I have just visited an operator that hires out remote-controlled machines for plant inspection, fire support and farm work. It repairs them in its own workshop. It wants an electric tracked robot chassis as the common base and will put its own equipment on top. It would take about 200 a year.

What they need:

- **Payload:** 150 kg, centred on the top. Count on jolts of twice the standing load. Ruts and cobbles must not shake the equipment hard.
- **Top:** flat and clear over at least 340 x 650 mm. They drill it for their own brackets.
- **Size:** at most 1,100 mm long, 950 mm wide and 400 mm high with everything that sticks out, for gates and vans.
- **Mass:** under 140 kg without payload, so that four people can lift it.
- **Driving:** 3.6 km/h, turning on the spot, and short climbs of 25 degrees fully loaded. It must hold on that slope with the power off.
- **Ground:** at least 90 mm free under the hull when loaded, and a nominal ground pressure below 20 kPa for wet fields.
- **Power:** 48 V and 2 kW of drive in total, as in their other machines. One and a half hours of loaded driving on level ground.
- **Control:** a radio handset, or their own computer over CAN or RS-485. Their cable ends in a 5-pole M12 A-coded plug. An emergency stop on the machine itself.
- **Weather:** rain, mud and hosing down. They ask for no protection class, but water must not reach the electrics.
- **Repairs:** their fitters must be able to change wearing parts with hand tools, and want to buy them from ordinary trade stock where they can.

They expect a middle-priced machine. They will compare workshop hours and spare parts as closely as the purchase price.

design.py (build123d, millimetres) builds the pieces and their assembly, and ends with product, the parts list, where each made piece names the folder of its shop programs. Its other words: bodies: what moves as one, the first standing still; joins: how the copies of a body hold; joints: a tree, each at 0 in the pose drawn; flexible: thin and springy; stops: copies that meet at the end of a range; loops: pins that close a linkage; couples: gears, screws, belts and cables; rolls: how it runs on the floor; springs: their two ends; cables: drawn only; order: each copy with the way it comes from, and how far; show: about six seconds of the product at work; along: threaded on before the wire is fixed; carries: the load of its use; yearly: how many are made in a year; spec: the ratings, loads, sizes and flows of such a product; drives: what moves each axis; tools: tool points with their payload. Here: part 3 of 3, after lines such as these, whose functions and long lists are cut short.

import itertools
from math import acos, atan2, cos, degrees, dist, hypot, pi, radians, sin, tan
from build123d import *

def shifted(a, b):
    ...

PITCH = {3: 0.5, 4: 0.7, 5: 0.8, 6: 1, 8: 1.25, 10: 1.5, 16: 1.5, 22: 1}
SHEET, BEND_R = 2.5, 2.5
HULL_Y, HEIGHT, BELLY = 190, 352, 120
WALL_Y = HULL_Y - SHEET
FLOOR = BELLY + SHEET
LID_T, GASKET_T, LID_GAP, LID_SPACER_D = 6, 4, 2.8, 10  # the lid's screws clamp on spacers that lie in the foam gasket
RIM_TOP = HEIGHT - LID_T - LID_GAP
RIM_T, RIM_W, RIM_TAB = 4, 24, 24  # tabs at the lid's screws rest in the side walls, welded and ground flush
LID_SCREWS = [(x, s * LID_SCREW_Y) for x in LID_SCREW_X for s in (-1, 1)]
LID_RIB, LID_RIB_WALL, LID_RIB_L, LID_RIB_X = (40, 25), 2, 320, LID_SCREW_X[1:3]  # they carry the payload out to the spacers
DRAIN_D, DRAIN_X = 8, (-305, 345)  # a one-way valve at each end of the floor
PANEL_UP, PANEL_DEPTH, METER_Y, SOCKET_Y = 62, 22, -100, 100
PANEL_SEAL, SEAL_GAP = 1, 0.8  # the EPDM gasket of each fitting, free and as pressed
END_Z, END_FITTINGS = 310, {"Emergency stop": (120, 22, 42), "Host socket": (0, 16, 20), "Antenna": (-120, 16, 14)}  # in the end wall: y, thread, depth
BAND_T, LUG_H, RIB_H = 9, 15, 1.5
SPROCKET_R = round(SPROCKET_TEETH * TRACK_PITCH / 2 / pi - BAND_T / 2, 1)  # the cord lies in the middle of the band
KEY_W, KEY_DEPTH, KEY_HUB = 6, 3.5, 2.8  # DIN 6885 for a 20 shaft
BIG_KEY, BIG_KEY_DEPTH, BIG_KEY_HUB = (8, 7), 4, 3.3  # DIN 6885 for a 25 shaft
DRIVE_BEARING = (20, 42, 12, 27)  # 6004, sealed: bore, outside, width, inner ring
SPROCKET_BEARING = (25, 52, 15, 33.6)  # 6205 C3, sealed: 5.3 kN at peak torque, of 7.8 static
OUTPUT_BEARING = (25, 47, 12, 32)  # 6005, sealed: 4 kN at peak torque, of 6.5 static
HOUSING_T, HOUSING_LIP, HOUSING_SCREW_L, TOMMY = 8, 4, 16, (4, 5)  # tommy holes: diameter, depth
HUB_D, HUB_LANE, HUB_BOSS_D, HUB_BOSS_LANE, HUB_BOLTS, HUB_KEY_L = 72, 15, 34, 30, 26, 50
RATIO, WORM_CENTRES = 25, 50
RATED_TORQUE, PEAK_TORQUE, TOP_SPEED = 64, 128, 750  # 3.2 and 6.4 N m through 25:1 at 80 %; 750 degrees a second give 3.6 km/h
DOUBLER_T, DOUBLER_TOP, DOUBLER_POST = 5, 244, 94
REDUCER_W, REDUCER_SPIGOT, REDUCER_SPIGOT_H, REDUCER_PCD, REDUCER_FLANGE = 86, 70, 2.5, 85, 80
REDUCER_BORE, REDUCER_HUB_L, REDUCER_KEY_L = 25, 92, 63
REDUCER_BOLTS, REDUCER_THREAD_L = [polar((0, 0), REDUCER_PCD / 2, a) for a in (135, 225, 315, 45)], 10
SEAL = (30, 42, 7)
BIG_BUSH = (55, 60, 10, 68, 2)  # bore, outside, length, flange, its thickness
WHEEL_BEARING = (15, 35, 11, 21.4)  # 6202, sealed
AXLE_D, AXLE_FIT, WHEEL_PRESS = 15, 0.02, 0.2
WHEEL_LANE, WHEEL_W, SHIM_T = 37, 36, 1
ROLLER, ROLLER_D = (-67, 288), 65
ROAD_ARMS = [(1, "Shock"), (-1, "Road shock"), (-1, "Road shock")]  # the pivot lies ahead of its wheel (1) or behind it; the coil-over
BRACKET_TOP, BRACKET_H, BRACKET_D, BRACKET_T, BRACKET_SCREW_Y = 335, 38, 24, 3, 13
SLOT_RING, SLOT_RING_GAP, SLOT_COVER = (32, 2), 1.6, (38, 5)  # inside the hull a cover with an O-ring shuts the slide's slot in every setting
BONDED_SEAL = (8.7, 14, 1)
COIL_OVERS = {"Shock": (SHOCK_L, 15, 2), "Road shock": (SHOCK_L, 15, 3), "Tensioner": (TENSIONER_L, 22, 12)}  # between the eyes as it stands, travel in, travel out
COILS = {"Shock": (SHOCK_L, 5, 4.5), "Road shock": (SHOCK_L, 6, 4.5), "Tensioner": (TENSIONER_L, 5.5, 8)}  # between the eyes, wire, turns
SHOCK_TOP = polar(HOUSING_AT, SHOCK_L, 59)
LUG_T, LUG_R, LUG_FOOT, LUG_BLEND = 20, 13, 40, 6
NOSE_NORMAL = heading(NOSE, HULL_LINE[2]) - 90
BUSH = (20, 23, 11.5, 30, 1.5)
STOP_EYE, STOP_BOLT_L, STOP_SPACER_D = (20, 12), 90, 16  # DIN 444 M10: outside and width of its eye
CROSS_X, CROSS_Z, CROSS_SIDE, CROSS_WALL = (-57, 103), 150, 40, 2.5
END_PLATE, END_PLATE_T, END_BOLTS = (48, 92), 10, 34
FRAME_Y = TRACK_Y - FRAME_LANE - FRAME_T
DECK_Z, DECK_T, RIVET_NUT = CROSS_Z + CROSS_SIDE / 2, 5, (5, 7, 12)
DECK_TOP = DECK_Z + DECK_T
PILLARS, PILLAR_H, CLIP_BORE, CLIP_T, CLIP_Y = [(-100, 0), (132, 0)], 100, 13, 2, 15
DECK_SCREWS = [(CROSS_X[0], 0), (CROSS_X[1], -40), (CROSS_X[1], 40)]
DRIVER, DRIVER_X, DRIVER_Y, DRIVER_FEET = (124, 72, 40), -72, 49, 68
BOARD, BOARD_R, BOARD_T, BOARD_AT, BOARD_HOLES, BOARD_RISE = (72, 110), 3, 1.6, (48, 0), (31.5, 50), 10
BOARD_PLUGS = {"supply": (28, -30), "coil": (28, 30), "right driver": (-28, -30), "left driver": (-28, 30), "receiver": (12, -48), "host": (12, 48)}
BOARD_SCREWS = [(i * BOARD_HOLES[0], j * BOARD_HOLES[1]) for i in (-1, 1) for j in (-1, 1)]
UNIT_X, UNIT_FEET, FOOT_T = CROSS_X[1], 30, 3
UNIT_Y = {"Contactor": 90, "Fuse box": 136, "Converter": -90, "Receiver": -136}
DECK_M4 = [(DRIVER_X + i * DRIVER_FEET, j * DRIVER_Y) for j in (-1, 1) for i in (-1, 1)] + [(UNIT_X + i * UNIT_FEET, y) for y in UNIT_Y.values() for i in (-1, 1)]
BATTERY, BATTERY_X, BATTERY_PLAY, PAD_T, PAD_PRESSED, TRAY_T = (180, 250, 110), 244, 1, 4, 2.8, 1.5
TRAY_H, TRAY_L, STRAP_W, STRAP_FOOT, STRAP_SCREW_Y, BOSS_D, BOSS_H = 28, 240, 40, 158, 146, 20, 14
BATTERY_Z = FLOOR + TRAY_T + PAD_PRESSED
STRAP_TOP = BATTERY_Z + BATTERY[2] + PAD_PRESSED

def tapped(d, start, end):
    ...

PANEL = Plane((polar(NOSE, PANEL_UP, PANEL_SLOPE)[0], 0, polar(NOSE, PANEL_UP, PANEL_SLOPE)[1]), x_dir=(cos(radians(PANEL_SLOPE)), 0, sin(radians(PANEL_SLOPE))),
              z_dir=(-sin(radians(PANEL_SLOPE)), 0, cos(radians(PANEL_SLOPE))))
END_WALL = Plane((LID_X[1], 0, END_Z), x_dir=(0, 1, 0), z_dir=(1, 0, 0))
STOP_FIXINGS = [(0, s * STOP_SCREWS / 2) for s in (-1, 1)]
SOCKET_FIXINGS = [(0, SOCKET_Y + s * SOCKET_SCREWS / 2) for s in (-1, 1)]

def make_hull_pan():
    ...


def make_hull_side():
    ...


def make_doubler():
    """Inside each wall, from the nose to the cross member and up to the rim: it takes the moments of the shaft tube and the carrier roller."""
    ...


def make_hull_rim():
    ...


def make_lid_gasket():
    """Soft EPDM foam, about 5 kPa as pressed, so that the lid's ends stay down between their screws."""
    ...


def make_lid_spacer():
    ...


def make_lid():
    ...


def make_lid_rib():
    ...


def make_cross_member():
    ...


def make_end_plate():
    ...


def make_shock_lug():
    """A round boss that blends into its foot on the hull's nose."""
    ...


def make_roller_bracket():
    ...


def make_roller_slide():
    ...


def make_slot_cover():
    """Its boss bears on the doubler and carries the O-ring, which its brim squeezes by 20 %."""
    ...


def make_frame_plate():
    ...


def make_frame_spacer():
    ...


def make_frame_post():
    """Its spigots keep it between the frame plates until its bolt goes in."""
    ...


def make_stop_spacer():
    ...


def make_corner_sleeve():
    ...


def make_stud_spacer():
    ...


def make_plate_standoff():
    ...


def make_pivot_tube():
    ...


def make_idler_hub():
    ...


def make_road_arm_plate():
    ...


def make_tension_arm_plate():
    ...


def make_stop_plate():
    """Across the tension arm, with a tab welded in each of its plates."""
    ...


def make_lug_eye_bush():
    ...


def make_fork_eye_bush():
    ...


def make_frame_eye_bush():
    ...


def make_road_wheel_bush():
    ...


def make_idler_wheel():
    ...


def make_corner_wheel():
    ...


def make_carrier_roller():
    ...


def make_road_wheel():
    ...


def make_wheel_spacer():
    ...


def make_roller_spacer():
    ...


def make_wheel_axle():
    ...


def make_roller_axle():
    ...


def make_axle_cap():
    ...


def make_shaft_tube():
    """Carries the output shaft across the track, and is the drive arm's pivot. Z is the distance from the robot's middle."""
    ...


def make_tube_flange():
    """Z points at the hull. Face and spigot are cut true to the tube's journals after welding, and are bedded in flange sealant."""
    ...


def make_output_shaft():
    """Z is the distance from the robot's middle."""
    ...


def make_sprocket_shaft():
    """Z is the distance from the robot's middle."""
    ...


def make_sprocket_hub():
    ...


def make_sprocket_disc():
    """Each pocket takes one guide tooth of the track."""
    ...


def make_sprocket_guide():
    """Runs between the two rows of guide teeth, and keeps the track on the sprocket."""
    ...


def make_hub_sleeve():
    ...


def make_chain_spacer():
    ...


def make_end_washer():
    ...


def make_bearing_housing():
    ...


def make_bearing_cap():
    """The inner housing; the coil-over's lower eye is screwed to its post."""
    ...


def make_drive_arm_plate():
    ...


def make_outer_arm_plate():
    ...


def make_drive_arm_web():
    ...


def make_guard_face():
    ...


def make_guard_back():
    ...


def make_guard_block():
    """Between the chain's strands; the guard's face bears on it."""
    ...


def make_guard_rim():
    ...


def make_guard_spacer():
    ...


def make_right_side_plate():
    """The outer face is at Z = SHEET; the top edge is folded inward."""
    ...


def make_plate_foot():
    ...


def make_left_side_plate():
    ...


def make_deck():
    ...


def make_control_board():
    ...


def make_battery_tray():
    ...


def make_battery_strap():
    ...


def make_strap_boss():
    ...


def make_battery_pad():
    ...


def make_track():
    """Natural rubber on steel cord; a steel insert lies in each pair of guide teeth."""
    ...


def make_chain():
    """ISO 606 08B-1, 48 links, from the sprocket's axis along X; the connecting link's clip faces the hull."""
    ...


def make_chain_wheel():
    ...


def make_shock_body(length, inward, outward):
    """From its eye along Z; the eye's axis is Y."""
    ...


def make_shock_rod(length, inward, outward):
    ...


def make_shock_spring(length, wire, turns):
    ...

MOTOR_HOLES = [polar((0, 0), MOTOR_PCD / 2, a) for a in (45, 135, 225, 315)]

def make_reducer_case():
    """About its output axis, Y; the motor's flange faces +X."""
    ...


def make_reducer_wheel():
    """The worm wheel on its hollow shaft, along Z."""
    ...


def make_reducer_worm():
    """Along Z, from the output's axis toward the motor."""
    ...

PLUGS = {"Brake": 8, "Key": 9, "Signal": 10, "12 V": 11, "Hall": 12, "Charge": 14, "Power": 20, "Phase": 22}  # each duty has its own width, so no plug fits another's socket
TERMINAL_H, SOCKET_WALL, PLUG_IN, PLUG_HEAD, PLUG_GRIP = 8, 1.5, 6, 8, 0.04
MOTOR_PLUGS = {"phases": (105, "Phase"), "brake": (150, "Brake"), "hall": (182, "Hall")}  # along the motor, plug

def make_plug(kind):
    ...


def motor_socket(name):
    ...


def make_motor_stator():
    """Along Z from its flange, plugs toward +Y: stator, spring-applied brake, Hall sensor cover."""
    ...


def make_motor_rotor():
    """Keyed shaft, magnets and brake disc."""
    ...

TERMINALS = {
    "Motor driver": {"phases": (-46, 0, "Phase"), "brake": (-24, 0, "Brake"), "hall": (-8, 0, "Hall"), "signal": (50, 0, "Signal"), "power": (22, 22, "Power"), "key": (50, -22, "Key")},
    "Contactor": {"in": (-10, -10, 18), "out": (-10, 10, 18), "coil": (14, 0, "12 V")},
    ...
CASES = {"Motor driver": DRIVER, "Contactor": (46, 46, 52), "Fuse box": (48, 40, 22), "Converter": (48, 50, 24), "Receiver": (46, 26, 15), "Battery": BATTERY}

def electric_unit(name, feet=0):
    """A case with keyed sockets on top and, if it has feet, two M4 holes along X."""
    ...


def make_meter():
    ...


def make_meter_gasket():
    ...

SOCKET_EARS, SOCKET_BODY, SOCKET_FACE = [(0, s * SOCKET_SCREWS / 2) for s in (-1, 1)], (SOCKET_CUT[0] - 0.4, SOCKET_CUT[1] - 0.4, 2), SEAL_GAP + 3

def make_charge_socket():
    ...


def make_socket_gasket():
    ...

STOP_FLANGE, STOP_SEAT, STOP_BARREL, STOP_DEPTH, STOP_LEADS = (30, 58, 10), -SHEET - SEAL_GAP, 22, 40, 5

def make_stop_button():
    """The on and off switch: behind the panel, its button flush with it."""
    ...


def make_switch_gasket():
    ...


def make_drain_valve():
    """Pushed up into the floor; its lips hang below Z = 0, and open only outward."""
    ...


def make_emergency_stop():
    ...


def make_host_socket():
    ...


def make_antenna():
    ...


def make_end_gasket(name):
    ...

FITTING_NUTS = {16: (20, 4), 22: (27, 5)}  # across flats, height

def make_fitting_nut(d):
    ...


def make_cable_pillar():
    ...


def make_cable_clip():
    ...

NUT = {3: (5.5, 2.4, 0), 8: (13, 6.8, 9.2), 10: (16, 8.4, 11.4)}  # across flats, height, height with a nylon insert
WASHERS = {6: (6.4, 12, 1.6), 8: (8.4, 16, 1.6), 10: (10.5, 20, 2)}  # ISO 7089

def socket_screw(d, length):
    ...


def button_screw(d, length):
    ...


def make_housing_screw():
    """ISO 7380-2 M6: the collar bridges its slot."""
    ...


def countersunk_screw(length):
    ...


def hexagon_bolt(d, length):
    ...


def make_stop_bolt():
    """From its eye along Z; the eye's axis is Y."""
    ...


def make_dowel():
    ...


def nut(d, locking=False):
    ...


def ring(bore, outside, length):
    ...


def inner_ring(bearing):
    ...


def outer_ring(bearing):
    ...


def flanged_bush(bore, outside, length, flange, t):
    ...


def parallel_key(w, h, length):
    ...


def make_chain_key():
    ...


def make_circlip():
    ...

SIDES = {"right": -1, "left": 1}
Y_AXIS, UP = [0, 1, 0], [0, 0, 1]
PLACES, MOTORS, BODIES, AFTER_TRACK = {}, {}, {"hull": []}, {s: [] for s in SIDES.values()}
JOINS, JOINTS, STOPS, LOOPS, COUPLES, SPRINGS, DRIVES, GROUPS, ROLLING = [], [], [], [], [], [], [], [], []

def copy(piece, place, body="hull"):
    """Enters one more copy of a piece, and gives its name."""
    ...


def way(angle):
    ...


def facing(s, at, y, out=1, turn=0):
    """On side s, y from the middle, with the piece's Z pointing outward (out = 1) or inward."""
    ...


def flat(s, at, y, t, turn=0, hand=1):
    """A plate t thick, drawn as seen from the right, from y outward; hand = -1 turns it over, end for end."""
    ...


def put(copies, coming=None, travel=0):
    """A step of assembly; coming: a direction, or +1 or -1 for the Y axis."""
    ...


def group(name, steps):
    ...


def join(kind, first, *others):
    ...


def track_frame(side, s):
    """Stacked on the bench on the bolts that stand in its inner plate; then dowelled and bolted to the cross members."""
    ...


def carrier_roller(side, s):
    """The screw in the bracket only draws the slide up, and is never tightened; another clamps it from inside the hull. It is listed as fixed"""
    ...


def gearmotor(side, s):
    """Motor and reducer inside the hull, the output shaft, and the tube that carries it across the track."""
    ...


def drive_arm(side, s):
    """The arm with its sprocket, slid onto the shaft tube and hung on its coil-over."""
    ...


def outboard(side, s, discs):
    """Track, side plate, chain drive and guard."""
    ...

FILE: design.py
def hull_weldment():
    pan, rim = copy("Hull pan", Location()), copy("Hull rim", Pos(0, 0, RIM_TOP - RIM_T))
    tray = copy("Battery tray", Pos(BATTERY_X, 0, FLOOR))
    bosses = [copy("Strap boss", Pos(BATTERY_X, s * STRAP_SCREW_Y, FLOOR)) for s in SIDES.values()]
    members = [copy("Cross member", Pos(x, 0, CROSS_Z)) for x in CROSS_X]
    join("weld", pan, rim, tray, *bosses)
    steps, later, last = [put(pan), put(tray, UP, 40), put(bosses, UP, 40)], [], []
    for side, s in SIDES.items():
        wall, doubler = copy("Hull side", flat(s, (0, 0), WALL_Y, SHEET)), copy("Doubler", flat(s, (0, 0), WALL_Y - DOUBLER_T, DOUBLER_T))
        lug = copy("Shock lug", flat(s, SHOCK_TOP, HULL_Y - LUG_T, LUG_T, NOSE_NORMAL))
        bracket = copy("Roller bracket", facing(s, (ROLLER[0], BRACKET_TOP), HULL_Y, turn=90 + 90 * s))
        ends = [copy("End plate", flat(s, (x, CROSS_Z), FRAME_Y - END_PLATE_T, END_PLATE_T)) for x in CROSS_X]
        join("weld", wall, pan, rim, doubler, bracket, *members)
        join("weld", lug, pan)
        join("weld", doubler, pan, rim, members[0])
        dowels = [copy("Dowel", facing(s, (x, CROSS_Z), FRAME_Y - END_PLATE_T)) for x in CROSS_X]
        for member, end, dowel in zip(members, ends, dowels):
            join("weld", member, end)
            join("press", end, dowel)
        steps.append(put(group(f"{side} wall", [put(wall), put(doubler, -s, 10), put(bracket, s, 10)]), s, 20))
        later += [put(ends, s, 10), put(lug, way(NOSE_NORMAL), 20)]
        last.append(put(dowels, s, 20))
    return steps + [put(members, 1, 450), *later, put(rim, UP, 20), *last]


UNIT_AT = {"Battery": (BATTERY_X, 0, BATTERY_Z), **{name: (UNIT_X, y, DECK_TOP) for name, y in UNIT_Y.items()}}
BOARD_Z = DECK_Z + BOARD_RISE


def electrics():
    deck, board = copy("Deck", Pos(0, 0, DECK_Z)), copy("Control board", Pos(*BOARD_AT, BOARD_Z))
    posts = [copy("Board standoff", Pos(*shifted(BOARD_AT, p), DECK_Z)) for p in BOARD_SCREWS]
    join("press", deck, *posts)
    nuts = [copy("Rivet nut", Pos(x, y, DECK_Z - RIVET_NUT[2])) for x, y in DECK_SCREWS]
    for nut_, (x, _) in zip(nuts, DECK_SCREWS):
        join("crimp", f"Cross member-{CROSS_X.index(x) + 1}", nut_)
    pillar_tops = [Pos(x, y, DECK_TOP + PILLAR_H) for x, y in PILLARS]
    steps = [put(nuts, UP, 15), put(group("deck", [put(deck), put(posts, [0, 0, -1], 15)]), UP, 200), put([copy("Deck screw", Pos(x, y, DECK_TOP)) for x, y in DECK_SCREWS], UP, 20),
             put([copy("Cable pillar", Pos(x, y, DECK_TOP)) for x, y in PILLARS], UP, 20),
             put([copy("Motor driver", Pos(DRIVER_X, s * DRIVER_Y, DECK_TOP)) for s in SIDES.values()], UP, 200), *[put(copy(name, Pos(UNIT_AT[name])), UP, 200) for name in UNIT_Y],
             put([copy("Unit screw", Pos(x, y, DECK_TOP + FOOT_T)) for x, y in DECK_M4], UP, 12), put(board, UP, 200),
             put([copy("Board screw", Pos(*shifted(BOARD_AT, p), BOARD_Z + BOARD_T)) for p in BOARD_SCREWS], UP, 10),
             put([copy("Cable clip", top) for top in pillar_tops], UP, 20), put([copy("Deck screw", top * Pos(0, 0, CLIP_T)) for top in pillar_tops], UP, 20)]
    panel = PANEL.location
    out, inward = list(PANEL.z_dir), list(-PANEL.z_dir)
    meter = copy("Battery meter", panel * Pos(0, METER_Y))
    join("snap", meter, "Hull pan-1")
    valves = [copy("Drain valve", Pos(x, 0, BELLY)) for x in DRAIN_X]
    join("snap", "Hull pan-1", *valves)
    fittings = [put(valves, [0, 0, -1], 10), put([meter, copy("Meter gasket", panel * Pos(0, METER_Y))], out, 30),
                put([copy(piece, panel * Pos(0, SOCKET_Y)) for piece in ("Charge socket", "Socket gasket")], out, 30),
                put([copy("Socket screw", panel * Pos(x, y, SOCKET_FACE)) for x, y in SOCKET_FIXINGS], out, 15),
                put([copy("Socket nut", panel * Pos(x, y, -SHEET - NUT[3][1])) for x, y in SOCKET_FIXINGS], inward, 8),
                {"put": [copy("Stop button", panel), copy("Switch gasket", panel * Pos(0, 0, -SHEET - PANEL_SEAL))], "path": [list(-10 * PANEL.z_dir), [140, 0, 0], [0, 0, 130]]},
                put([copy("Switch screw", panel * Pos(x, y)) for x, y in STOP_FIXINGS], out, 15)]
    for name, (y, thread, depth) in END_FITTINGS.items():
        place = END_WALL.location * Pos(y, 0)
        fittings += [put([copy(name, place), copy(f"{name} gasket", place)], way(0), depth + 5),
                     {"put": [copy(f"Fitting nut M{thread}", place * Pos(0, 0, -SHEET - FITTING_NUTS[thread][1]))], "path": [[-depth - 15, 0, 0], [0, 0, 80]]}]
    pads = [copy("Battery pad", Pos(BATTERY_X + k * BATTERY[0] / 3, 0, FLOOR + TRAY_T)) for k in (-1, 1)] + [copy("Battery pad", Pos(BATTERY_X, 0, STRAP_TOP - PAD_T))]
    battery, strap = copy("Battery", Pos(UNIT_AT["Battery"])), copy("Battery strap", Pos(BATTERY_X, 0, FLOOR + BOSS_H))
    join("glue", "Battery tray-1", *pads[:2])
    join("glue", strap, pads[2])
    steps += [put(pads[:2], UP, 40), put(battery, UP, 230),
              put(group("strap", [put(strap), put(pads[2], [0, 0, -1], 20)]), UP, 230), put([copy("Strap screw", Pos(BATTERY_X, s * STRAP_SCREW_Y, FLOOR + BOSS_H + SHEET)) for s in (-1, 1)], UP, 20)]
    return fittings, steps


def lid():
    gasket = copy("Lid gasket", Pos(0, 0, RIM_TOP))
    sheet, ribs = copy("Lid", Pos(0, 0, HEIGHT - LID_T)), [copy("Lid rib", Pos(x, 0, HEIGHT - LID_T - LID_RIB[1] / 2)) for x in LID_RIB_X]
    join("glue", gasket, "Hull rim-1")
    join("weld", sheet, *ribs)
    return [put(gasket, UP, 10), put([copy("Lid spacer", Pos(x, y, RIM_TOP)) for x, y in LID_SCREWS], UP, 10),
            put(group("lid", [put(sheet), put(ribs, [0, 0, -1], 10)]), UP, 40), put([copy("Lid screw", Pos(x, y, HEIGHT)) for x, y in LID_SCREWS], UP, 20)]


ORDER = hull_weldment()
PANEL_STEPS, DECK_STEPS = electrics()
ORDER += PANEL_STEPS
for side_name, sign in SIDES.items():
    ORDER += carrier_roller(side_name, sign) + gearmotor(side_name, sign) + track_frame(side_name, sign)
    sprocket_discs, arm_steps = drive_arm(side_name, sign)
    ORDER += arm_steps + outboard(side_name, sign, sprocket_discs)
ORDER += DECK_STEPS


# ---------------------------------------------------------------- wiring

PLUGGED = []


def plugged(owner, place, kind):
    """Where a cable ends: on a screw terminal, or on the plug that is pushed into a socket."""
    top = place * Pos(0, 0, TERMINAL_H)
    if kind in PLUGS:
        PLUGGED.append(copy(f"{kind} plug", top))
        join("press", owner, PLUGGED[-1])
    return top.position + Vector(0, 0, PLUG_HEAD * (kind in PLUGS))


def terminal(unit, name, number=1):
    x, y, kind = TERMINALS[unit][name]
    return plugged(f"{unit}-{number}", PLACES[unit][number - 1] * Pos(x, y, CASES[unit][2]), kind)


def board_plug(name):
    return Vector(*shifted(BOARD_AT, BOARD_PLUGS[name]), BOARD_Z + BOARD_T)

def cable(d, colour, *corners):
    """Straight runs between the corners, bent at 3.3 diameters."""
    corners = [Vector(c) for c in corners]
    runs = [(b - a).normalized() for a, b in zip(corners, corners[1:])]
    points = [(corners[0], runs[0])]
    for corner, before, after in zip(corners[1:], runs, runs[1:]):
        reach = 3.3 * d * tan(radians(before.get_angle(after)) / 2)
        points += [(corner - before * reach, before), (corner + after * reach, after)]
    return {"d": d, "finish": f"{colour} rubber", "through": [["hull", list(p), list(run)] for p, run in [*points, (corners[-1], runs[-1])]]}


def arch(d, colour, start, end, level):
    """Up from one terminal, across at a level, and down onto the other."""
    return cable(d, colour, start, (start.X, start.Y, level), (end.X, end.Y, level), end)


def in_clip(x, offset):
    """A point in line with both clips, offset (y, z) from their middle."""
    return Vector(x, CLIP_Y + offset[0], DECK_TOP + PILLAR_H + CLIP_T + CLIP_BORE / 2 + offset[1])


def from_panel(y, depth, offset):
    """Out of a fitting behind the panel, and up to the first clip."""
    start = PANEL.from_local_coords((0, y, -depth))
    bend = start - PANEL.z_dir * 14
    return [start, bend, bend + Vector(30, 0, 0), in_clip(PILLARS[0][0] - 40, offset)]


def from_end(name, beside, offset):
    """Out of a fitting in the end wall, and over the battery to the second clip."""
    y, _, depth = END_FITTINGS[name]
    return [END_WALL.from_local_coords((y + beside, 0, -depth - k)) for k in (0, 20)] + [in_clip(PILLARS[1][0] + 110, offset)]


def clipped(d, colour, start, leaves, end):
    """From a fitting, on through the clips to X = leaves, and down onto a terminal."""
    last = start[-1]
    return cable(d, colour, *start, (leaves, last.Y, last.Z), (end.X, end.Y, last.Z), end)


MINUS, CONTACTOR_OUT, KEYS = terminal("Battery", "minus"), terminal("Contactor", "out"), terminal("Converter", "keys")
CABLES = [arch(8, "red", terminal("Battery", "plus"), terminal("Fuse box", "in"), 274),
          arch(8, "red", terminal("Fuse box", "out"), terminal("Contactor", "in"), 262),
          clipped(3, "red", from_end("Emergency stop", STOP_LEADS, (3.8, -2.2)), 115, terminal("Fuse box", "control")),
          cable(3, "red", *from_end("Emergency stop", -STOP_LEADS, (0, -4.4)), *from_panel(STOP_LEADS, STOP_DEPTH, (0, -4.4))[::-1]),
          clipped(3, "red", from_panel(-STOP_LEADS, STOP_DEPTH, (-3.8, -2.2)), 60, terminal("Converter", "plus")),
          clipped(6, "black", from_panel(SOCKET_Y - 8, PANEL_DEPTH, (2.2, 2)), 20, terminal("Fuse box", "socket")),
          arch(6, "black", terminal("Fuse box", "charge"), terminal("Battery", "charge"), 294),
          clipped(3, "black", from_panel(METER_Y + 8, PANEL_DEPTH, (-3.8, 2.2)), 20, terminal("Converter", "meter")),
          clipped(3, "black", from_end("Antenna", 0, (-3.8, -2.2)), 114, terminal("Receiver", "antenna")),
          clipped(5, "grey", from_end("Host socket", 0, (0, 3)), 100, board_plug("host")),
          arch(3, "black", MINUS + Vector(0, -9), terminal("Converter", "minus"), 260),
          arch(4, "grey", terminal("Converter", "out"), board_plug("supply"), 231),
          arch(4, "grey", terminal("Contactor", "coil"), board_plug("coil"), 257),
          arch(4, "grey", terminal("Receiver", "out"), board_plug("receiver"), 221)]
for count, (side_name, sign) in enumerate(SIDES.items(), 1):
    driver = {name: terminal("Motor driver", name, count) for name in TERMINALS["Motor driver"]}
    CABLES += [arch(6, "red", CONTACTOR_OUT + Vector(0, sign * 4), driver["power"] + Vector(0, 4), 259),
               arch(6, "black", MINUS + Vector(0, 2 + sign * 4), driver["power"] + Vector(0, -4), 270),
               arch(3, "red", KEYS + Vector(0, sign * 1.6), driver["key"], 250),
               arch(4, "grey", board_plug(f"{side_name} driver"), driver["signal"], 246)]
    stator, motor_flange = MOTORS[side_name]
    for lead, across, sheath, height in (("phases", 10, "orange", 332), ("brake", 4, "black", 315), ("hall", 5, "grey", 315)):
        CABLES.append(arch(across, sheath, driver[lead], plugged(stator, motor_flange * motor_socket(lead), MOTOR_PLUGS[lead][1]), height))
ORDER += [put(PLUGGED, UP, 12), *lid()]


def each(name, piece):
    return [place * piece for place in PLACES[name]]


if __name__ == "__main__":
    assembly = Compound(children=[
        *each("Hull pan", make_hull_pan()),  # Hull pan
        *each("Hull side", make_hull_side()),  # Hull side
        *each("Hull rim", make_hull_rim()),  # Hull rim
        *each("Doubler", make_doubler()),  # Doubler
        *each("Cross member", make_cross_member()),  # Cross member
        *each("End plate", make_end_plate()),  # End plate
        *each("Shock lug", make_shock_lug()),  # Shock lug
        *each("Roller bracket", make_roller_bracket()),  # Roller bracket
        *each("Battery tray", make_battery_tray()),  # Battery tray
        *each("Strap boss", make_strap_boss()),  # Strap boss
        *each("Lid", make_lid()),  # Lid
        *each("Lid rib", make_lid_rib()),  # Lid rib
        *each("Lid gasket", make_lid_gasket()),  # Lid gasket
        *each("Lid spacer", make_lid_spacer()),  # Lid spacer
        *each("Frame plate", make_frame_plate()),  # Frame plate
        *each("Right side plate", make_right_side_plate()),  # Right side plate
        *each("Left side plate", make_left_side_plate()),  # Left side plate
        *each("Plate foot", make_plate_foot()),  # Plate foot
        *each("Road arm plate", make_road_arm_plate()),  # Road arm plate
        *each("Tension arm plate", make_tension_arm_plate()),  # Tension arm plate
        *each("Stop plate", make_stop_plate()),  # Stop plate
        *each("Pivot tube", make_pivot_tube()),  # Pivot tube
        *each("Idler hub", make_idler_hub()),  # Idler hub
        *each("Drive arm plate", make_drive_arm_plate()),  # Drive arm plate
        *each("Outer arm plate", make_outer_arm_plate()),  # Outer arm plate
        *each("Drive arm web", make_drive_arm_web()),  # Drive arm web
        *each("Guard face", make_guard_face()),  # Guard face
        *each("Guard rim", make_guard_rim()),  # Guard rim
        *each("Guard back", make_guard_back()),  # Guard back
        *each("Guard block", make_guard_block()),  # Guard block
        *each("Idler wheel", make_idler_wheel()),  # Idler wheel
        *each("Corner wheel", make_corner_wheel()),  # Corner wheel
        *each("Carrier roller", make_carrier_roller()),  # Carrier roller
        *each("Road wheel", make_road_wheel()),  # Road wheel
        *each("Sprocket disc", make_sprocket_disc()),  # Sprocket disc
        *each("Sprocket guide", make_sprocket_guide()),  # Sprocket guide
        *each("Shaft tube", make_shaft_tube()),  # Shaft tube
        *each("Tube flange", make_tube_flange()),  # Tube flange
        *each("Output shaft", make_output_shaft()),  # Output shaft
        *each("Sprocket shaft", make_sprocket_shaft()),  # Sprocket shaft
        *each("Sprocket hub", make_sprocket_hub()),  # Sprocket hub
        *each("Bearing cap", make_bearing_cap()),  # Bearing cap
        *each("Bearing housing", make_bearing_housing()),  # Bearing housing
        *each("Hub sleeve", make_hub_sleeve()),  # Hub sleeve
        *each("Chain spacer", make_chain_spacer()),  # Chain spacer
        *each("End washer", make_end_washer()),  # End washer
        *each("Wheel axle", make_wheel_axle()),  # Wheel axle
        *each("Roller axle", make_roller_axle()),  # Roller axle
        *each("Roller slide", make_roller_slide()),  # Roller slide
        *each("Slot cover", make_slot_cover()),  # Slot cover
        *each("Frame spacer", make_frame_spacer()),  # Frame spacer
        *each("Frame post", make_frame_post()),  # Frame post
        *each("Stop spacer", make_stop_spacer()),  # Stop spacer
        *each("Corner sleeve", make_corner_sleeve()),  # Corner sleeve
        *each("Stud spacer", make_stud_spacer()),  # Stud spacer
        *each("Plate standoff", make_plate_standoff()),  # Plate standoff
        *each("Guard spacer", make_guard_spacer()),  # Guard spacer
        *each("Wheel spacer", make_wheel_spacer()),  # Wheel spacer
        *each("Roller spacer", make_roller_spacer()),  # Roller spacer
        *each("Axle cap", make_axle_cap()),  # Axle cap
        *each("Road wheel bush", make_road_wheel_bush()),  # Road wheel bush
        *each("Lug eye bush", make_lug_eye_bush()),  # Lug eye bush
        *each("Fork eye bush", make_fork_eye_bush()),  # Fork eye bush
        *each("Frame eye bush", make_frame_eye_bush()),  # Frame eye bush
        *each("Deck", make_deck()),  # Deck
        *each("Battery strap", make_battery_strap()),  # Battery strap
        *each("Battery pad", make_battery_pad()),  # Battery pad
        *each("Control board", make_control_board()),  # Control board
        *each("Track", make_track()),  # Track
        *each("Chain", make_chain()),  # Chain
        *each("Chain wheel", make_chain_wheel()),  # Chain wheel
        *each("Reducer case", make_reducer_case()),  # Reducer case
        *each("Reducer worm", make_reducer_worm()),  # Reducer worm
        *each("Reducer wheel", make_reducer_wheel()),  # Reducer wheel
        *each("Motor stator", make_motor_stator()),  # Motor stator
        *each("Motor rotor", make_motor_rotor()),  # Motor rotor
        *each("Shock barrel", make_shock_body(*COIL_OVERS["Shock"])),  # Shock barrel
        *each("Shock rod", make_shock_rod(*COIL_OVERS["Shock"])),  # Shock rod
        *each("Shock spring", make_shock_spring(*COILS["Shock"])),  # Shock spring
        *each("Road shock barrel", make_shock_body(*COIL_OVERS["Road shock"])),  # Road shock barrel
        *each("Road shock rod", make_shock_rod(*COIL_OVERS["Road shock"])),  # Road shock rod
        *each("Road shock spring", make_shock_spring(*COILS["Road shock"])),  # Road shock spring
        *each("Tensioner barrel", make_shock_body(*COIL_OVERS["Tensioner"])),  # Tensioner barrel
        *each("Tensioner rod", make_shock_rod(*COIL_OVERS["Tensioner"])),  # Tensioner rod
        *each("Tensioner spring", make_shock_spring(*COILS["Tensioner"])),  # Tensioner spring
        *each("Wheel bearing inner ring", inner_ring(WHEEL_BEARING)),  # Wheel bearing inner ring
        *each("Wheel bearing outer ring", outer_ring(WHEEL_BEARING)),  # Wheel bearing outer ring
        *each("Roller bearing inner ring", inner_ring(WHEEL_BEARING)),  # Roller bearing inner ring
        *each("Roller bearing outer ring", outer_ring(WHEEL_BEARING)),  # Roller bearing outer ring
        *each("Drive bearing inner ring", inner_ring(DRIVE_BEARING)),  # Drive bearing inner ring
        *each("Drive bearing outer ring", outer_ring(DRIVE_BEARING)),  # Drive bearing outer ring
        *each("Sprocket bearing inner ring", inner_ring(SPROCKET_BEARING)),  # Sprocket bearing inner ring
        *each("Sprocket bearing outer ring", outer_ring(SPROCKET_BEARING)),  # Sprocket bearing outer ring
        *each("Output bearing inner ring", inner_ring(OUTPUT_BEARING)),  # Output bearing inner ring
        *each("Output bearing outer ring", outer_ring(OUTPUT_BEARING)),  # Output bearing outer ring
        *each("Pivot bush", flanged_bush(*BUSH)),  # Pivot bush
        *each("Arm bush", flanged_bush(*BIG_BUSH)),  # Arm bush
        *each("Shaft seal", ring(*SEAL)),  # Shaft seal
        *each("Slot ring", Torus(sum(SLOT_RING) / 2, SLOT_RING[1] / 2)),  # Slot ring
        *each("Bonded seal", ring(*BONDED_SEAL)),  # Bonded seal
        *each("Circlip", make_circlip()),  # Circlip
        *each("Shim", ring(AXLE_D, 21, SHIM_T)),  # Shim
        *each("Reducer key", parallel_key(*BIG_KEY, REDUCER_KEY_L)),  # Reducer key
        *each("Hub key", parallel_key(KEY_W, KEY_W, HUB_KEY_L)),  # Hub key
        *each("Chain key", make_chain_key()),  # Chain key
        *each("Battery", electric_unit("Battery")),  # Battery
        *each("Motor driver", electric_unit("Motor driver", DRIVER_FEET)),  # Motor driver
        *each("Contactor", electric_unit("Contactor", UNIT_FEET)),  # Contactor
        *each("Fuse box", electric_unit("Fuse box", UNIT_FEET)),  # Fuse box
        *each("Converter", electric_unit("Converter", UNIT_FEET)),  # Converter
        *each("Receiver", electric_unit("Receiver", UNIT_FEET)),  # Receiver
        *each("Battery meter", make_meter()),  # Battery meter
        *each("Charge socket", make_charge_socket()),  # Charge socket
        *each("Stop button", make_stop_button()),  # Stop button
        *each("Meter gasket", make_meter_gasket()),  # Meter gasket
        *each("Socket gasket", make_socket_gasket()),  # Socket gasket
        *each("Switch gasket", make_switch_gasket()),  # Switch gasket
        *each("Drain valve", make_drain_valve()),  # Drain valve
        *each("Emergency stop gasket", make_end_gasket("Emergency stop")),  # Emergency stop gasket
        *each("Host socket gasket", make_end_gasket("Host socket")),  # Host socket gasket
        *each("Antenna gasket", make_end_gasket("Antenna")),  # Antenna gasket
        *each("Emergency stop", make_emergency_stop()),  # Emergency stop
        *each("Host socket", make_host_socket()),  # Host socket
        *each("Antenna", make_antenna()),  # Antenna
        *each("Fitting nut M16", make_fitting_nut(16)),  # Fitting nut M16
        *each("Fitting nut M22", make_fitting_nut(22)),  # Fitting nut M22
        *each("Cable pillar", make_cable_pillar()),  # Cable pillar
        *each("Cable clip", make_cable_clip()),  # Cable clip
        *each("Rivet nut", ring(*RIVET_NUT)),  # Rivet nut
        *each("Signal plug", make_plug("Signal")),  # Signal plug
        *each("Power plug", make_plug("Power")),  # Power plug
        *each("Phase plug", make_plug("Phase")),  # Phase plug
        *each("Brake plug", make_plug("Brake")),  # Brake plug
        *each("Hall plug", make_plug("Hall")),  # Hall plug
        *each("Key plug", make_plug("Key")),  # Key plug
        *each("12 V plug", make_plug("12 V")),  # 12 V plug
        *each("Charge plug", make_plug("Charge")),  # Charge plug
        *each("Board standoff", ring(3, 4.2, BOARD_RISE)),  # Board standoff
        *each("Guard bolt", hexagon_bolt(8, 65)),  # Guard bolt
        *each("Axle screw", socket_screw(8, 20)),  # Axle screw
        *each("Frame bolt", socket_screw(10, 90)),  # Frame bolt
        *each("Anchor bolt", socket_screw(8, 90)),  # Anchor bolt
        *each("Plate bolt", socket_screw(8, 130)),  # Plate bolt
        *each("Flange screw", socket_screw(8, 25)),  # Flange screw
        *each("Motor screw", socket_screw(6, 20)),  # Motor screw
        *each("Strap screw", socket_screw(6, 12)),  # Strap screw
        *each("Deck screw", socket_screw(5, 16)),  # Deck screw
        *each("Unit screw", socket_screw(4, 8)),  # Unit screw
        *each("Fork screw", button_screw(8, 50)),  # Fork screw
        *each("Lug bolt", button_screw(8, 60)),  # Lug bolt
        *each("Post screw", button_screw(8, 35)),  # Post screw
        *each("Housing screw", make_housing_screw()),  # Housing screw
        *each("Switch screw", button_screw(4, 12)),  # Switch screw
        *each("Socket screw", button_screw(3, 12)),  # Socket screw
        *each("Board screw", button_screw(3, 6)),  # Board screw
        *each("End screw", hexagon_bolt(8, 20)),  # End screw
        *each("Clamp screw", hexagon_bolt(8, 30)),  # Clamp screw
        *each("Lift screw", hexagon_bolt(8, 35)),  # Lift screw
        *each("Adjusting screw", hexagon_bolt(6, HOUSING_SCREW_L)),  # Adjusting screw
        *each("Stop bolt", make_stop_bolt()),  # Stop bolt
        *each("Dowel", make_dowel()),  # Dowel
        *each("Lid screw", countersunk_screw(16)),  # Lid screw
        *each("Lock nut M8", nut(8, True)),  # Lock nut M8
        *each("Lock nut M10", nut(10, True)),  # Lock nut M10
        *each("Black nut M8", nut(8, True)),  # Black nut M8
        *each("Socket nut", nut(3)),  # Socket nut
        *each("Stop nut", nut(10)),  # Stop nut
        *each("Washer M6", ring(*WASHERS[6])),  # Washer M6
        *each("Washer M8", ring(*WASHERS[8])),  # Washer M8
        *each("Washer M10", ring(*WASHERS[10])),  # Washer M10
    ])

RED, BLACK, ZINC, DARK = "#e8132d paint", "#1c1c1e plastic", "zinc steel", "blackened steel"
STEEL, FREE_CUTTING, C45, NYLON = "mild steel S235", "free-cutting steel 11SMnPb30", "steel C45", "PA6"
ALUMINIUM = "aluminium 5052-H32"
BLACK_ZINC = "#25272a steel"
# With 150 kg on the lid all road wheels float, the drive arms have their whole lift left and the corner wheels keep clear of the ground run; the track's tension is 380 N.
SHOCK = "coil-over shock absorber 102 mm, stroke 17, spring 37 x 5, free 60, 42 N/mm, with preload nut"
ROAD_SHOCK = "coil-over shock absorber 103 mm, stroke 18, spring 37 x 6, free 61, 96 N/mm, with preload nut"
TENSIONER = "coil-over shock absorber 137 mm, stroke 34, spring 37 x 5.5, free 95, 37 N/mm, with preload nut"
METER = "snap-in battery meter 48 V, sealed front, with panel gasket"
SOCKET = "keyed DC charging socket 60 V 10 A, shrouded contacts, with panel gasket and rubber cap"
SWITCH = "latching push button switch 22 mm, flush, sealed, 48 V 5 A, on a two-screw flange with panel gasket"
MUSHROOM = "emergency stop switch 22 mm, 40 mm mushroom, twist release, direct-opening NC contact 48 V 5 A, IP65, with panel gasket"
HOST = "panel socket M12 A-coded, 5 poles, IP67, with cap and panel gasket"
ANTENNA = "through-hole puck antenna 2.4 GHz, IP67, with SMA lead and panel gasket"
EPDM = {"material": "rubber EPDM", "finish": "black rubber"}
REDUCER = "worm gearbox reducer, frame 050, 25:1, hollow shaft 25"
MOTOR = "brushless motor 48 V 1000 W, 3.2 N m, 3000 rpm (3500 top), with Hall sensors, thermistor and 48 V spring-applied brake 4 N m"


def drive(to, seconds, lifted=0):
    move = {"roll": to}
    for side in SIDES:
        move |= {f"{side} output": degrees(to / (SPROCKET_R + BAND_T / 2)), f"{side} tension arm": -1 if lifted else 0}
        move |= {f"{side} road arm {k}": 14 * ahead * (k == lifted) for k, (ahead, _) in enumerate(ROAD_ARMS, 1)}
    return {"move": move, "seconds": seconds, "steady": True}


def on_barrel(name):
    _, thread, depth = END_FITTINGS[name]
    return [{**tapped(thread, (0, 0, 0), (0, 0, -depth)), "male": True}]


def made(name, material, finish, **more):
    return {name: {"folder": name.lower().replace(" ", "_"), "material": material, "finish": finish, **more}}


product = {
    "name": "Tracked robot chassis, 150 kg payload",
    "yearly": 200,
    "pieces": {
        **made("Hull pan", STEEL, RED),
        **made("Hull side", STEEL, RED),
        **made("Hull rim", STEEL, RED),
        **made("Doubler", STEEL, RED),
        **made("Cross member", STEEL, RED),
        **made("End plate", STEEL, RED),
        **made("Shock lug", STEEL, RED),
        **made("Roller bracket", STEEL, RED),
        **made("Battery tray", STEEL, RED),
        **made("Strap boss", STEEL, RED),
        **made("Lid", ALUMINIUM, RED),
        **made("Lid rib", "aluminium 6063-T6", RED),
        **made("Lid gasket", "foam", "black foam"),
        **made("Lid spacer", FREE_CUTTING, ZINC),
        **made("Frame plate", STEEL, RED),
        **made("Right side plate", STEEL, RED),
        **made("Left side plate", STEEL, RED),
        **made("Plate foot", STEEL, RED),
        **made("Road arm plate", STEEL, RED),
        **made("Tension arm plate", STEEL, RED),
        **made("Stop plate", STEEL, RED),
        **made("Pivot tube", STEEL, RED),
        **made("Idler hub", STEEL, RED),
        **made("Drive arm plate", STEEL, RED),
        **made("Outer arm plate", STEEL, RED),
        **made("Drive arm web", STEEL, RED),
        **made("Guard face", STEEL, RED),
        **made("Guard rim", STEEL, RED),
        **made("Guard back", STEEL, RED),
        **made("Guard block", "aluminium 6061-T6", "aluminium"),
        **made("Idler wheel", NYLON, BLACK),
        **made("Corner wheel", NYLON, BLACK),
        **made("Carrier roller", NYLON, BLACK),
        **made("Road wheel", NYLON, BLACK),
        **made("Sprocket disc", NYLON, BLACK),
        **made("Sprocket guide", NYLON, BLACK),
        **made("Shaft tube", STEEL, BLACK_ZINC),
        **made("Tube flange", STEEL, BLACK_ZINC),
        **made("Output shaft", C45, DARK),
        **made("Sprocket shaft", C45, DARK),
        **made("Sprocket hub", C45, DARK),
        **made("Bearing cap", C45, DARK),
        **made("Bearing housing", C45, DARK),
        **made("Hub sleeve", FREE_CUTTING, DARK),
        **made("Chain spacer", FREE_CUTTING, DARK),
        **made("End washer", FREE_CUTTING, DARK),
        **made("Wheel axle", C45, DARK),
        **made("Roller axle", C45, DARK),
        **made("Roller slide", STEEL, DARK),
        **made("Slot cover", FREE_CUTTING, ZINC),
        **made("Frame spacer", FREE_CUTTING, ZINC),
        **made("Frame post", FREE_CUTTING, ZINC),
        **made("Stop spacer", FREE_CUTTING, ZINC),
        **made("Corner sleeve", FREE_CUTTING, ZINC),
        **made("Stud spacer", FREE_CUTTING, ZINC),
        **made("Plate standoff", FREE_CUTTING, ZINC),
        **made("Guard spacer", FREE_CUTTING, ZINC),
        **made("Wheel spacer", FREE_CUTTING, ZINC),
        **made("Roller spacer", FREE_CUTTING, ZINC),
        **made("Axle cap", FREE_CUTTING, ZINC),
        **made("Road wheel bush", FREE_CUTTING, ZINC),
        **made("Lug eye bush", FREE_CUTTING, ZINC),
        **made("Fork eye bush", FREE_CUTTING, ZINC),
        **made("Frame eye bush", FREE_CUTTING, ZINC),
        **made("Deck", ALUMINIUM, "aluminium"),
        **made("Battery strap", STEEL, ZINC),
        **made("Battery pad", "foam", "black foam"),
        **made("Control board", "FR4", "green plastic"),
        "Track": {"bought": "rubber track 150 x 60 x 36 (150 wide, 36 pitches of 60, 2160 round), steel cord and inserts", "finish": "#2b2d31 rubber", "material": "rubber NR", "grams": 8000},
        "Chain": {"bought": "roller chain ISO 606 08B-1, 48 links with connecting link", "finish": DARK, "grams": 430},
        "Chain wheel": {"bought": "chain wheel 08B-1, 18 teeth, hub 50 x 25, bore 25 with keyway", "finish": DARK},
        "Reducer case": {"bought": REDUCER, "finish": "#8e99a4 paint", "material": "aluminium A380", "grams": 2200,
                         "threads": [tapped(8, (x, s * REDUCER_W / 2, z), (x, s * (REDUCER_W / 2 - REDUCER_THREAD_L), z)) for x, z in REDUCER_BOLTS for s in (-1, 1)]
                         + [tapped(6, (REDUCER_FLANGE, y, WORM_CENTRES + z), (REDUCER_FLANGE - 12, y, WORM_CENTRES + z)) for y, z in MOTOR_HOLES]},
        "Reducer worm": {"bought": REDUCER, "finish": "steel", "grams": 400},
        "Reducer wheel": {"bought": REDUCER, "finish": "bronze", "grams": 900},
        "Motor stator": {"bought": MOTOR, "finish": "black paint", "grams": 2700},
        "Motor rotor": {"bought": MOTOR, "finish": "steel", "grams": 1100},
        "Shock barrel": {"bought": SHOCK, "finish": "chrome", "grams": 100},
        "Shock rod": {"bought": SHOCK, "finish": "chrome", "grams": 60},
        "Shock spring": {"bought": SHOCK, "finish": "black paint", "material": "spring steel", "grams": 90},
        "Road shock barrel": {"bought": ROAD_SHOCK, "finish": "chrome", "grams": 100},
        "Road shock rod": {"bought": ROAD_SHOCK, "finish": "chrome", "grams": 60},
        "Road shock spring": {"bought": ROAD_SHOCK, "finish": "black paint", "material": "spring steel", "grams": 125},
        "Tensioner barrel": {"bought": TENSIONER, "finish": "chrome", "grams": 130},
        "Tensioner rod": {"bought": TENSIONER, "finish": "chrome", "grams": 60},
        "Tensioner spring": {"bought": TENSIONER, "finish": "black paint", "material": "spring steel", "grams": 160},
        "Wheel bearing inner ring": {"bought": "BEARING 6202"},
        "Wheel bearing outer ring": {"bought": "BEARING 6202", "finish": DARK},
        "Roller bearing inner ring": {"bought": "BEARING 6202"},
        "Roller bearing outer ring": {"bought": "BEARING 6202"},
        "Drive bearing inner ring": {"bought": "BEARING 6004"},
        "Drive bearing outer ring": {"bought": "BEARING 6004"},
        "Sprocket bearing inner ring": {"bought": "BEARING 6205"},  # clearance C3: both rings are pressed
        "Sprocket bearing outer ring": {"bought": "BEARING 6205"},
        "Output bearing inner ring": {"bought": "BEARING 6005"},
        "Output bearing outer ring": {"bought": "BEARING 6005"},
        "Pivot bush": {"bought": "flanged acetal bush 20 x 23 x 11.5", "material": "acetal (POM)", "finish": BLACK},
        "Arm bush": {"bought": "flanged acetal bush 55 x 60 x 10", "material": "acetal (POM)", "finish": BLACK},
        "Shaft seal": {"bought": "lip seal DIN 3760 30 x 42 x 7", "material": "rubber NBR", "finish": "black rubber"},
        "Slot ring": {"bought": "ORING 32x2", **EPDM},
        "Bonded seal": {"bought": "bonded seal M8, 8.7 x 14 x 1, steel ring with NBR lip", "finish": ZINC},
        "Circlip": {"bought": "circlip DIN 471 55 x 2", "material": "spring steel", "finish": DARK, "flexible": True},
        "Shim": {"bought": "shim washer DIN 988 15 x 21 x 1", "finish": "steel"},
        "Reducer key": {"bought": "parallel key DIN 6885 A 8 x 7 x 63", "finish": "steel"},
        "Hub key": {"bought": "parallel key DIN 6885 A 6 x 6 x 50", "finish": "steel"},
        "Chain key": {"bought": "parallel key DIN 6885 B 8 x 7 x 24", "finish": "steel"},
        "Battery": {"bought": "lithium battery pack 48 V 20 Ah, 60 A (120 A peak), with protection board, one-way charging port and thermistor", "finish": "#2456a6 plastic", "grams": 6000},
        "Motor driver": {"bought": "brushless motor driver 48 V 25 A (50 A peak), CAN, Hall and thermistor input, key input that precharges it and feeds its brake output", "finish": "black paint", "material": "aluminium 6063-T6", "grams": 450},
        "Contactor": {"bought": "DC contactor 48 V 100 A, coil 12 V 6 W", "finish": BLACK, "grams": 250},
        "Fuse box": {"bought": "fuse box 58 V with MIDI fuse 60 A and blade fuses 10 A and 3 A", "finish": BLACK, "grams": 70},
        "Converter": {"bought": "step-down converter 48 V to 12 V 3 A, with four input sockets in parallel", "finish": "aluminium", "grams": 90},
        "Receiver": {"bought": "radio receiver 2.4 GHz 5 V, PWM outputs, SMA antenna socket", "finish": BLACK, "grams": 15},
        "Battery meter": {"bought": METER, "finish": BLACK, "material": "ABS", "grams": 25},
        "Charge socket": {"bought": SOCKET, "finish": BLACK, "material": "PA6", "grams": 15},
        "Stop button": {"bought": SWITCH, "finish": BLACK, "material": "PA6", "grams": 40,
                        "threads": [tapped(4, (x, y, STOP_SEAT), (x, y, STOP_SEAT - STOP_FLANGE[2])) for x, y in STOP_FIXINGS]},
        "Meter gasket": {"bought": METER, **EPDM},
        "Socket gasket": {"bought": SOCKET, **EPDM},
        "Switch gasket": {"bought": SWITCH, **EPDM},
        "Drain valve": {"bought": "push-in duckbill drain valve for an 8 mm hole", **EPDM},
        "Emergency stop gasket": {"bought": MUSHROOM, **EPDM},
        "Host socket gasket": {"bought": HOST, **EPDM},
        "Antenna gasket": {"bought": ANTENNA, **EPDM},
        "Emergency stop": {"bought": MUSHROOM, "finish": "red plastic", "material": "PA6", "grams": 40, "threads": on_barrel("Emergency stop")},
        "Host socket": {"bought": HOST, "finish": BLACK, "material": "PA6", "grams": 20, "threads": on_barrel("Host socket")},
        "Antenna": {"bought": ANTENNA, "finish": BLACK, "material": "ABS", "grams": 50, "threads": on_barrel("Antenna")},
        **{f"Fitting nut M{d}": {"bought": f"panel nut M{d} x {PITCH[d]}", "finish": ZINC, "threads": [tapped(d, (0, 0, h), (0, 0, 0))]} for d, (_, h) in FITTING_NUTS.items()},
        "Cable pillar": {"bought": "hexagon spacer M5 x 100, male and female", "finish": ZINC,
                         "threads": [{**tapped(5, (0, 0, 0), (0, 0, -DECK_T)), "male": True}, tapped(5, (0, 0, PILLAR_H), (0, 0, PILLAR_H - 20))]},
        "Cable clip": {"bought": "nylon P-clip 13 mm", "finish": BLACK, "material": "PA6"},
        "Rivet nut": {"bought": "blind rivet nut M5 x 12, flush head", "finish": ZINC, "threads": [tapped(5, (0, 0, RIVET_NUT[2]), (0, 0, 0))]},
        "Signal plug": {"bought": "keyed signal plug, 5 poles", "finish": "white plastic", "material": "PA6", "grams": 2},
        "Power plug": {"bought": "keyed power plug, 2 poles, 50 A", "finish": "yellow plastic", "material": "PA6", "grams": 6},
        "Phase plug": {"bought": "keyed plug, 3 poles, 50 A", "finish": "yellow plastic", "material": "PA6", "grams": 14},
        "Brake plug": {"bought": "keyed brake plug, 2 poles, 3 A", "finish": "black plastic", "material": "PA6", "grams": 2},
        "Hall plug": {"bought": "keyed sensor plug, 6 poles", "finish": "grey plastic", "material": "PA6", "grams": 2},
        "Key plug": {"bought": "keyed plug 48 V, 2 poles, 5 A", "finish": "red plastic", "material": "PA6", "grams": 2},
        "12 V plug": {"bought": "keyed plug 12 V, 2 poles, 5 A", "finish": "blue plastic", "material": "PA6", "grams": 2},
        "Charge plug": {"bought": "keyed charging plug, 2 poles, 15 A", "finish": "yellow plastic", "material": "PA6", "grams": 4},
        "Board standoff": {"bought": "STANDOFF M3x10"},
        # Screws in tapped holes and plain nuts take medium thread locker; those of lid, panel and tube flanges have sealant under their heads.
        "Guard bolt": {"bought": "ISO4017 M8x65", "finish": ZINC},
        "Axle screw": {"bought": "ISO4762 M8x20", "finish": ZINC},
        "Frame bolt": {"bought": "ISO4762 M10x90"},
        "Anchor bolt": {"bought": "ISO4762 M8x90", "finish": DARK},
        "Plate bolt": {"bought": "ISO4762 M8x130", "finish": ZINC},
        "Flange screw": {"bought": "ISO4762 M8x25", "finish": DARK},
        "Motor screw": {"bought": "ISO4762 M6x20"},
        "Strap screw": {"bought": "ISO4762 M6x12"},
        "Deck screw": {"bought": "ISO4762 M5x16"},
        "Unit screw": {"bought": "ISO4762 M4x8"},
        "Fork screw": {"bought": "ISO7380 M8x50"},
        "Lug bolt": {"bought": "ISO7380 M8x60"},
        "Post screw": {"bought": "ISO7380 M8x35", "finish": DARK},
        "Housing screw": {"bought": "button head screw with collar ISO 7380-2 M6 x 16", "finish": ZINC, "threads": [{**tapped(6, (0, 0, 0), (0, 0, -HOUSING_SCREW_L)), "male": True}]},
        "Switch screw": {"bought": "ISO7380 M4x12", "finish": DARK},
        "Socket screw": {"bought": "ISO7380 M3x12", "finish": ZINC},
        "Board screw": {"bought": "ISO7380 M3x6"},
        "End screw": {"bought": "ISO4017 M8x20", "finish": DARK},
        "Clamp screw": {"bought": "ISO4017 M8x30", "finish": DARK},
        "Lift screw": {"bought": "ISO4017 M8x35", "finish": DARK},
        "Adjusting screw": {"bought": "ISO4017 M6x16"},
        "Stop bolt": {"bought": "eye bolt DIN 444 LB M10 x 90", "finish": ZINC, "threads": [{**tapped(10, (0, 0, 15), (0, 0, STOP_BOLT_L)), "male": True}]},
        "Dowel": {"bought": "ISO2338 8x16"},
        "Lid screw": {"bought": "ISO10642 M4x16", "finish": RED},
        "Lock nut M8": {"bought": "ISO7040 M8"},
        "Lock nut M10": {"bought": "ISO7040 M10"},
        "Black nut M8": {"bought": "ISO7040 M8", "finish": DARK},
        "Socket nut": {"bought": "ISO4032 M3"},
        "Stop nut": {"bought": "ISO4032 M10"},
        "Washer M6": {"bought": "ISO7089 M6", "finish": ZINC},
        "Washer M8": {"bought": "ISO7089 M8", "finish": ZINC},
        "Washer M10": {"bought": "ISO7089 M10"},
    },
    "bodies": BODIES,
    "joins": JOINS,
    "joints": JOINTS,
    "stops": STOPS,
    "loops": LOOPS,
    "couples": COUPLES,
    "springs": SPRINGS,
    "drives": DRIVES,
    # Rails
    #   48 V, 48 A rated, 96 A for seconds: battery > 60 A fuse > contactor (16 mm2) > each motor driver (6 mm2), and back to the battery's minus (6 mm2 each)
    #   48 V, 1.5 A: 3 A fuse > emergency stop > stop button > converter, looped on to the meter and to both drivers' key inputs (1 mm2)
    #   Charging, 5 A: panel socket > 10 A fuse > battery's charging port (2 x 1.5 mm2)
    #   12 V, 3 A: converter > control board J1; the board makes 5 V, 0.2 A for the receiver and 3.3 V, 0.1 A for itself
    # Each side: motor (24 A, 48 A peak) on its driver's phase socket, 3 x 4 mm2; Hall sensors and thermistor on its Hall input, 6 cores; brake (48 V, 0.3 A) on its brake output, 2 cores
    # Control board: J2 contactor coil (12 V, 0.5 A), J3 and J4 CAN to the drivers, J5 receiver (coax to the antenna), J6 CAN and RS-485 to the host socket, each with a TVS array behind the plug
    # The key input charges a driver's capacitors through its own resistor and diode; the board closes the contactor only when both report full voltage.
    # Either switch takes the supply from the contactor's coil, the drivers' gates and the brakes, whose springs close: the diode keeps a rolling motor from feeding them.
    # The drivers cut the current back from 80 C at the motor's thermistor: the hull is shut against water, and full torque is for minutes.
    "cables": CABLES,
    "order": GROUPS + ORDER,
    "tools": [{"on": "Lid-1", "at": [0, 0, HEIGHT], "payload_kg": 150}],
    "carries": [{"on": ["Lid-1"], "newtons": 1470}],
    "rolls": {"along": [1, 0, 0], "wheels": []},
    "show": [drive(300, 1), drive(500, 0.6, 3), drive(700, 0.6, 2), drive(900, 0.6, 1), drive(1100, 0.6), drive(0, 2.6)],
    "spec": {"size": [1000, 800, 352], "grams": 110000, "volts": 48, "watts": 2000,
             "loads": [{"joint": f"{side} output", "newton_metres": PEAK_TORQUE} for side in SIDES]},
}
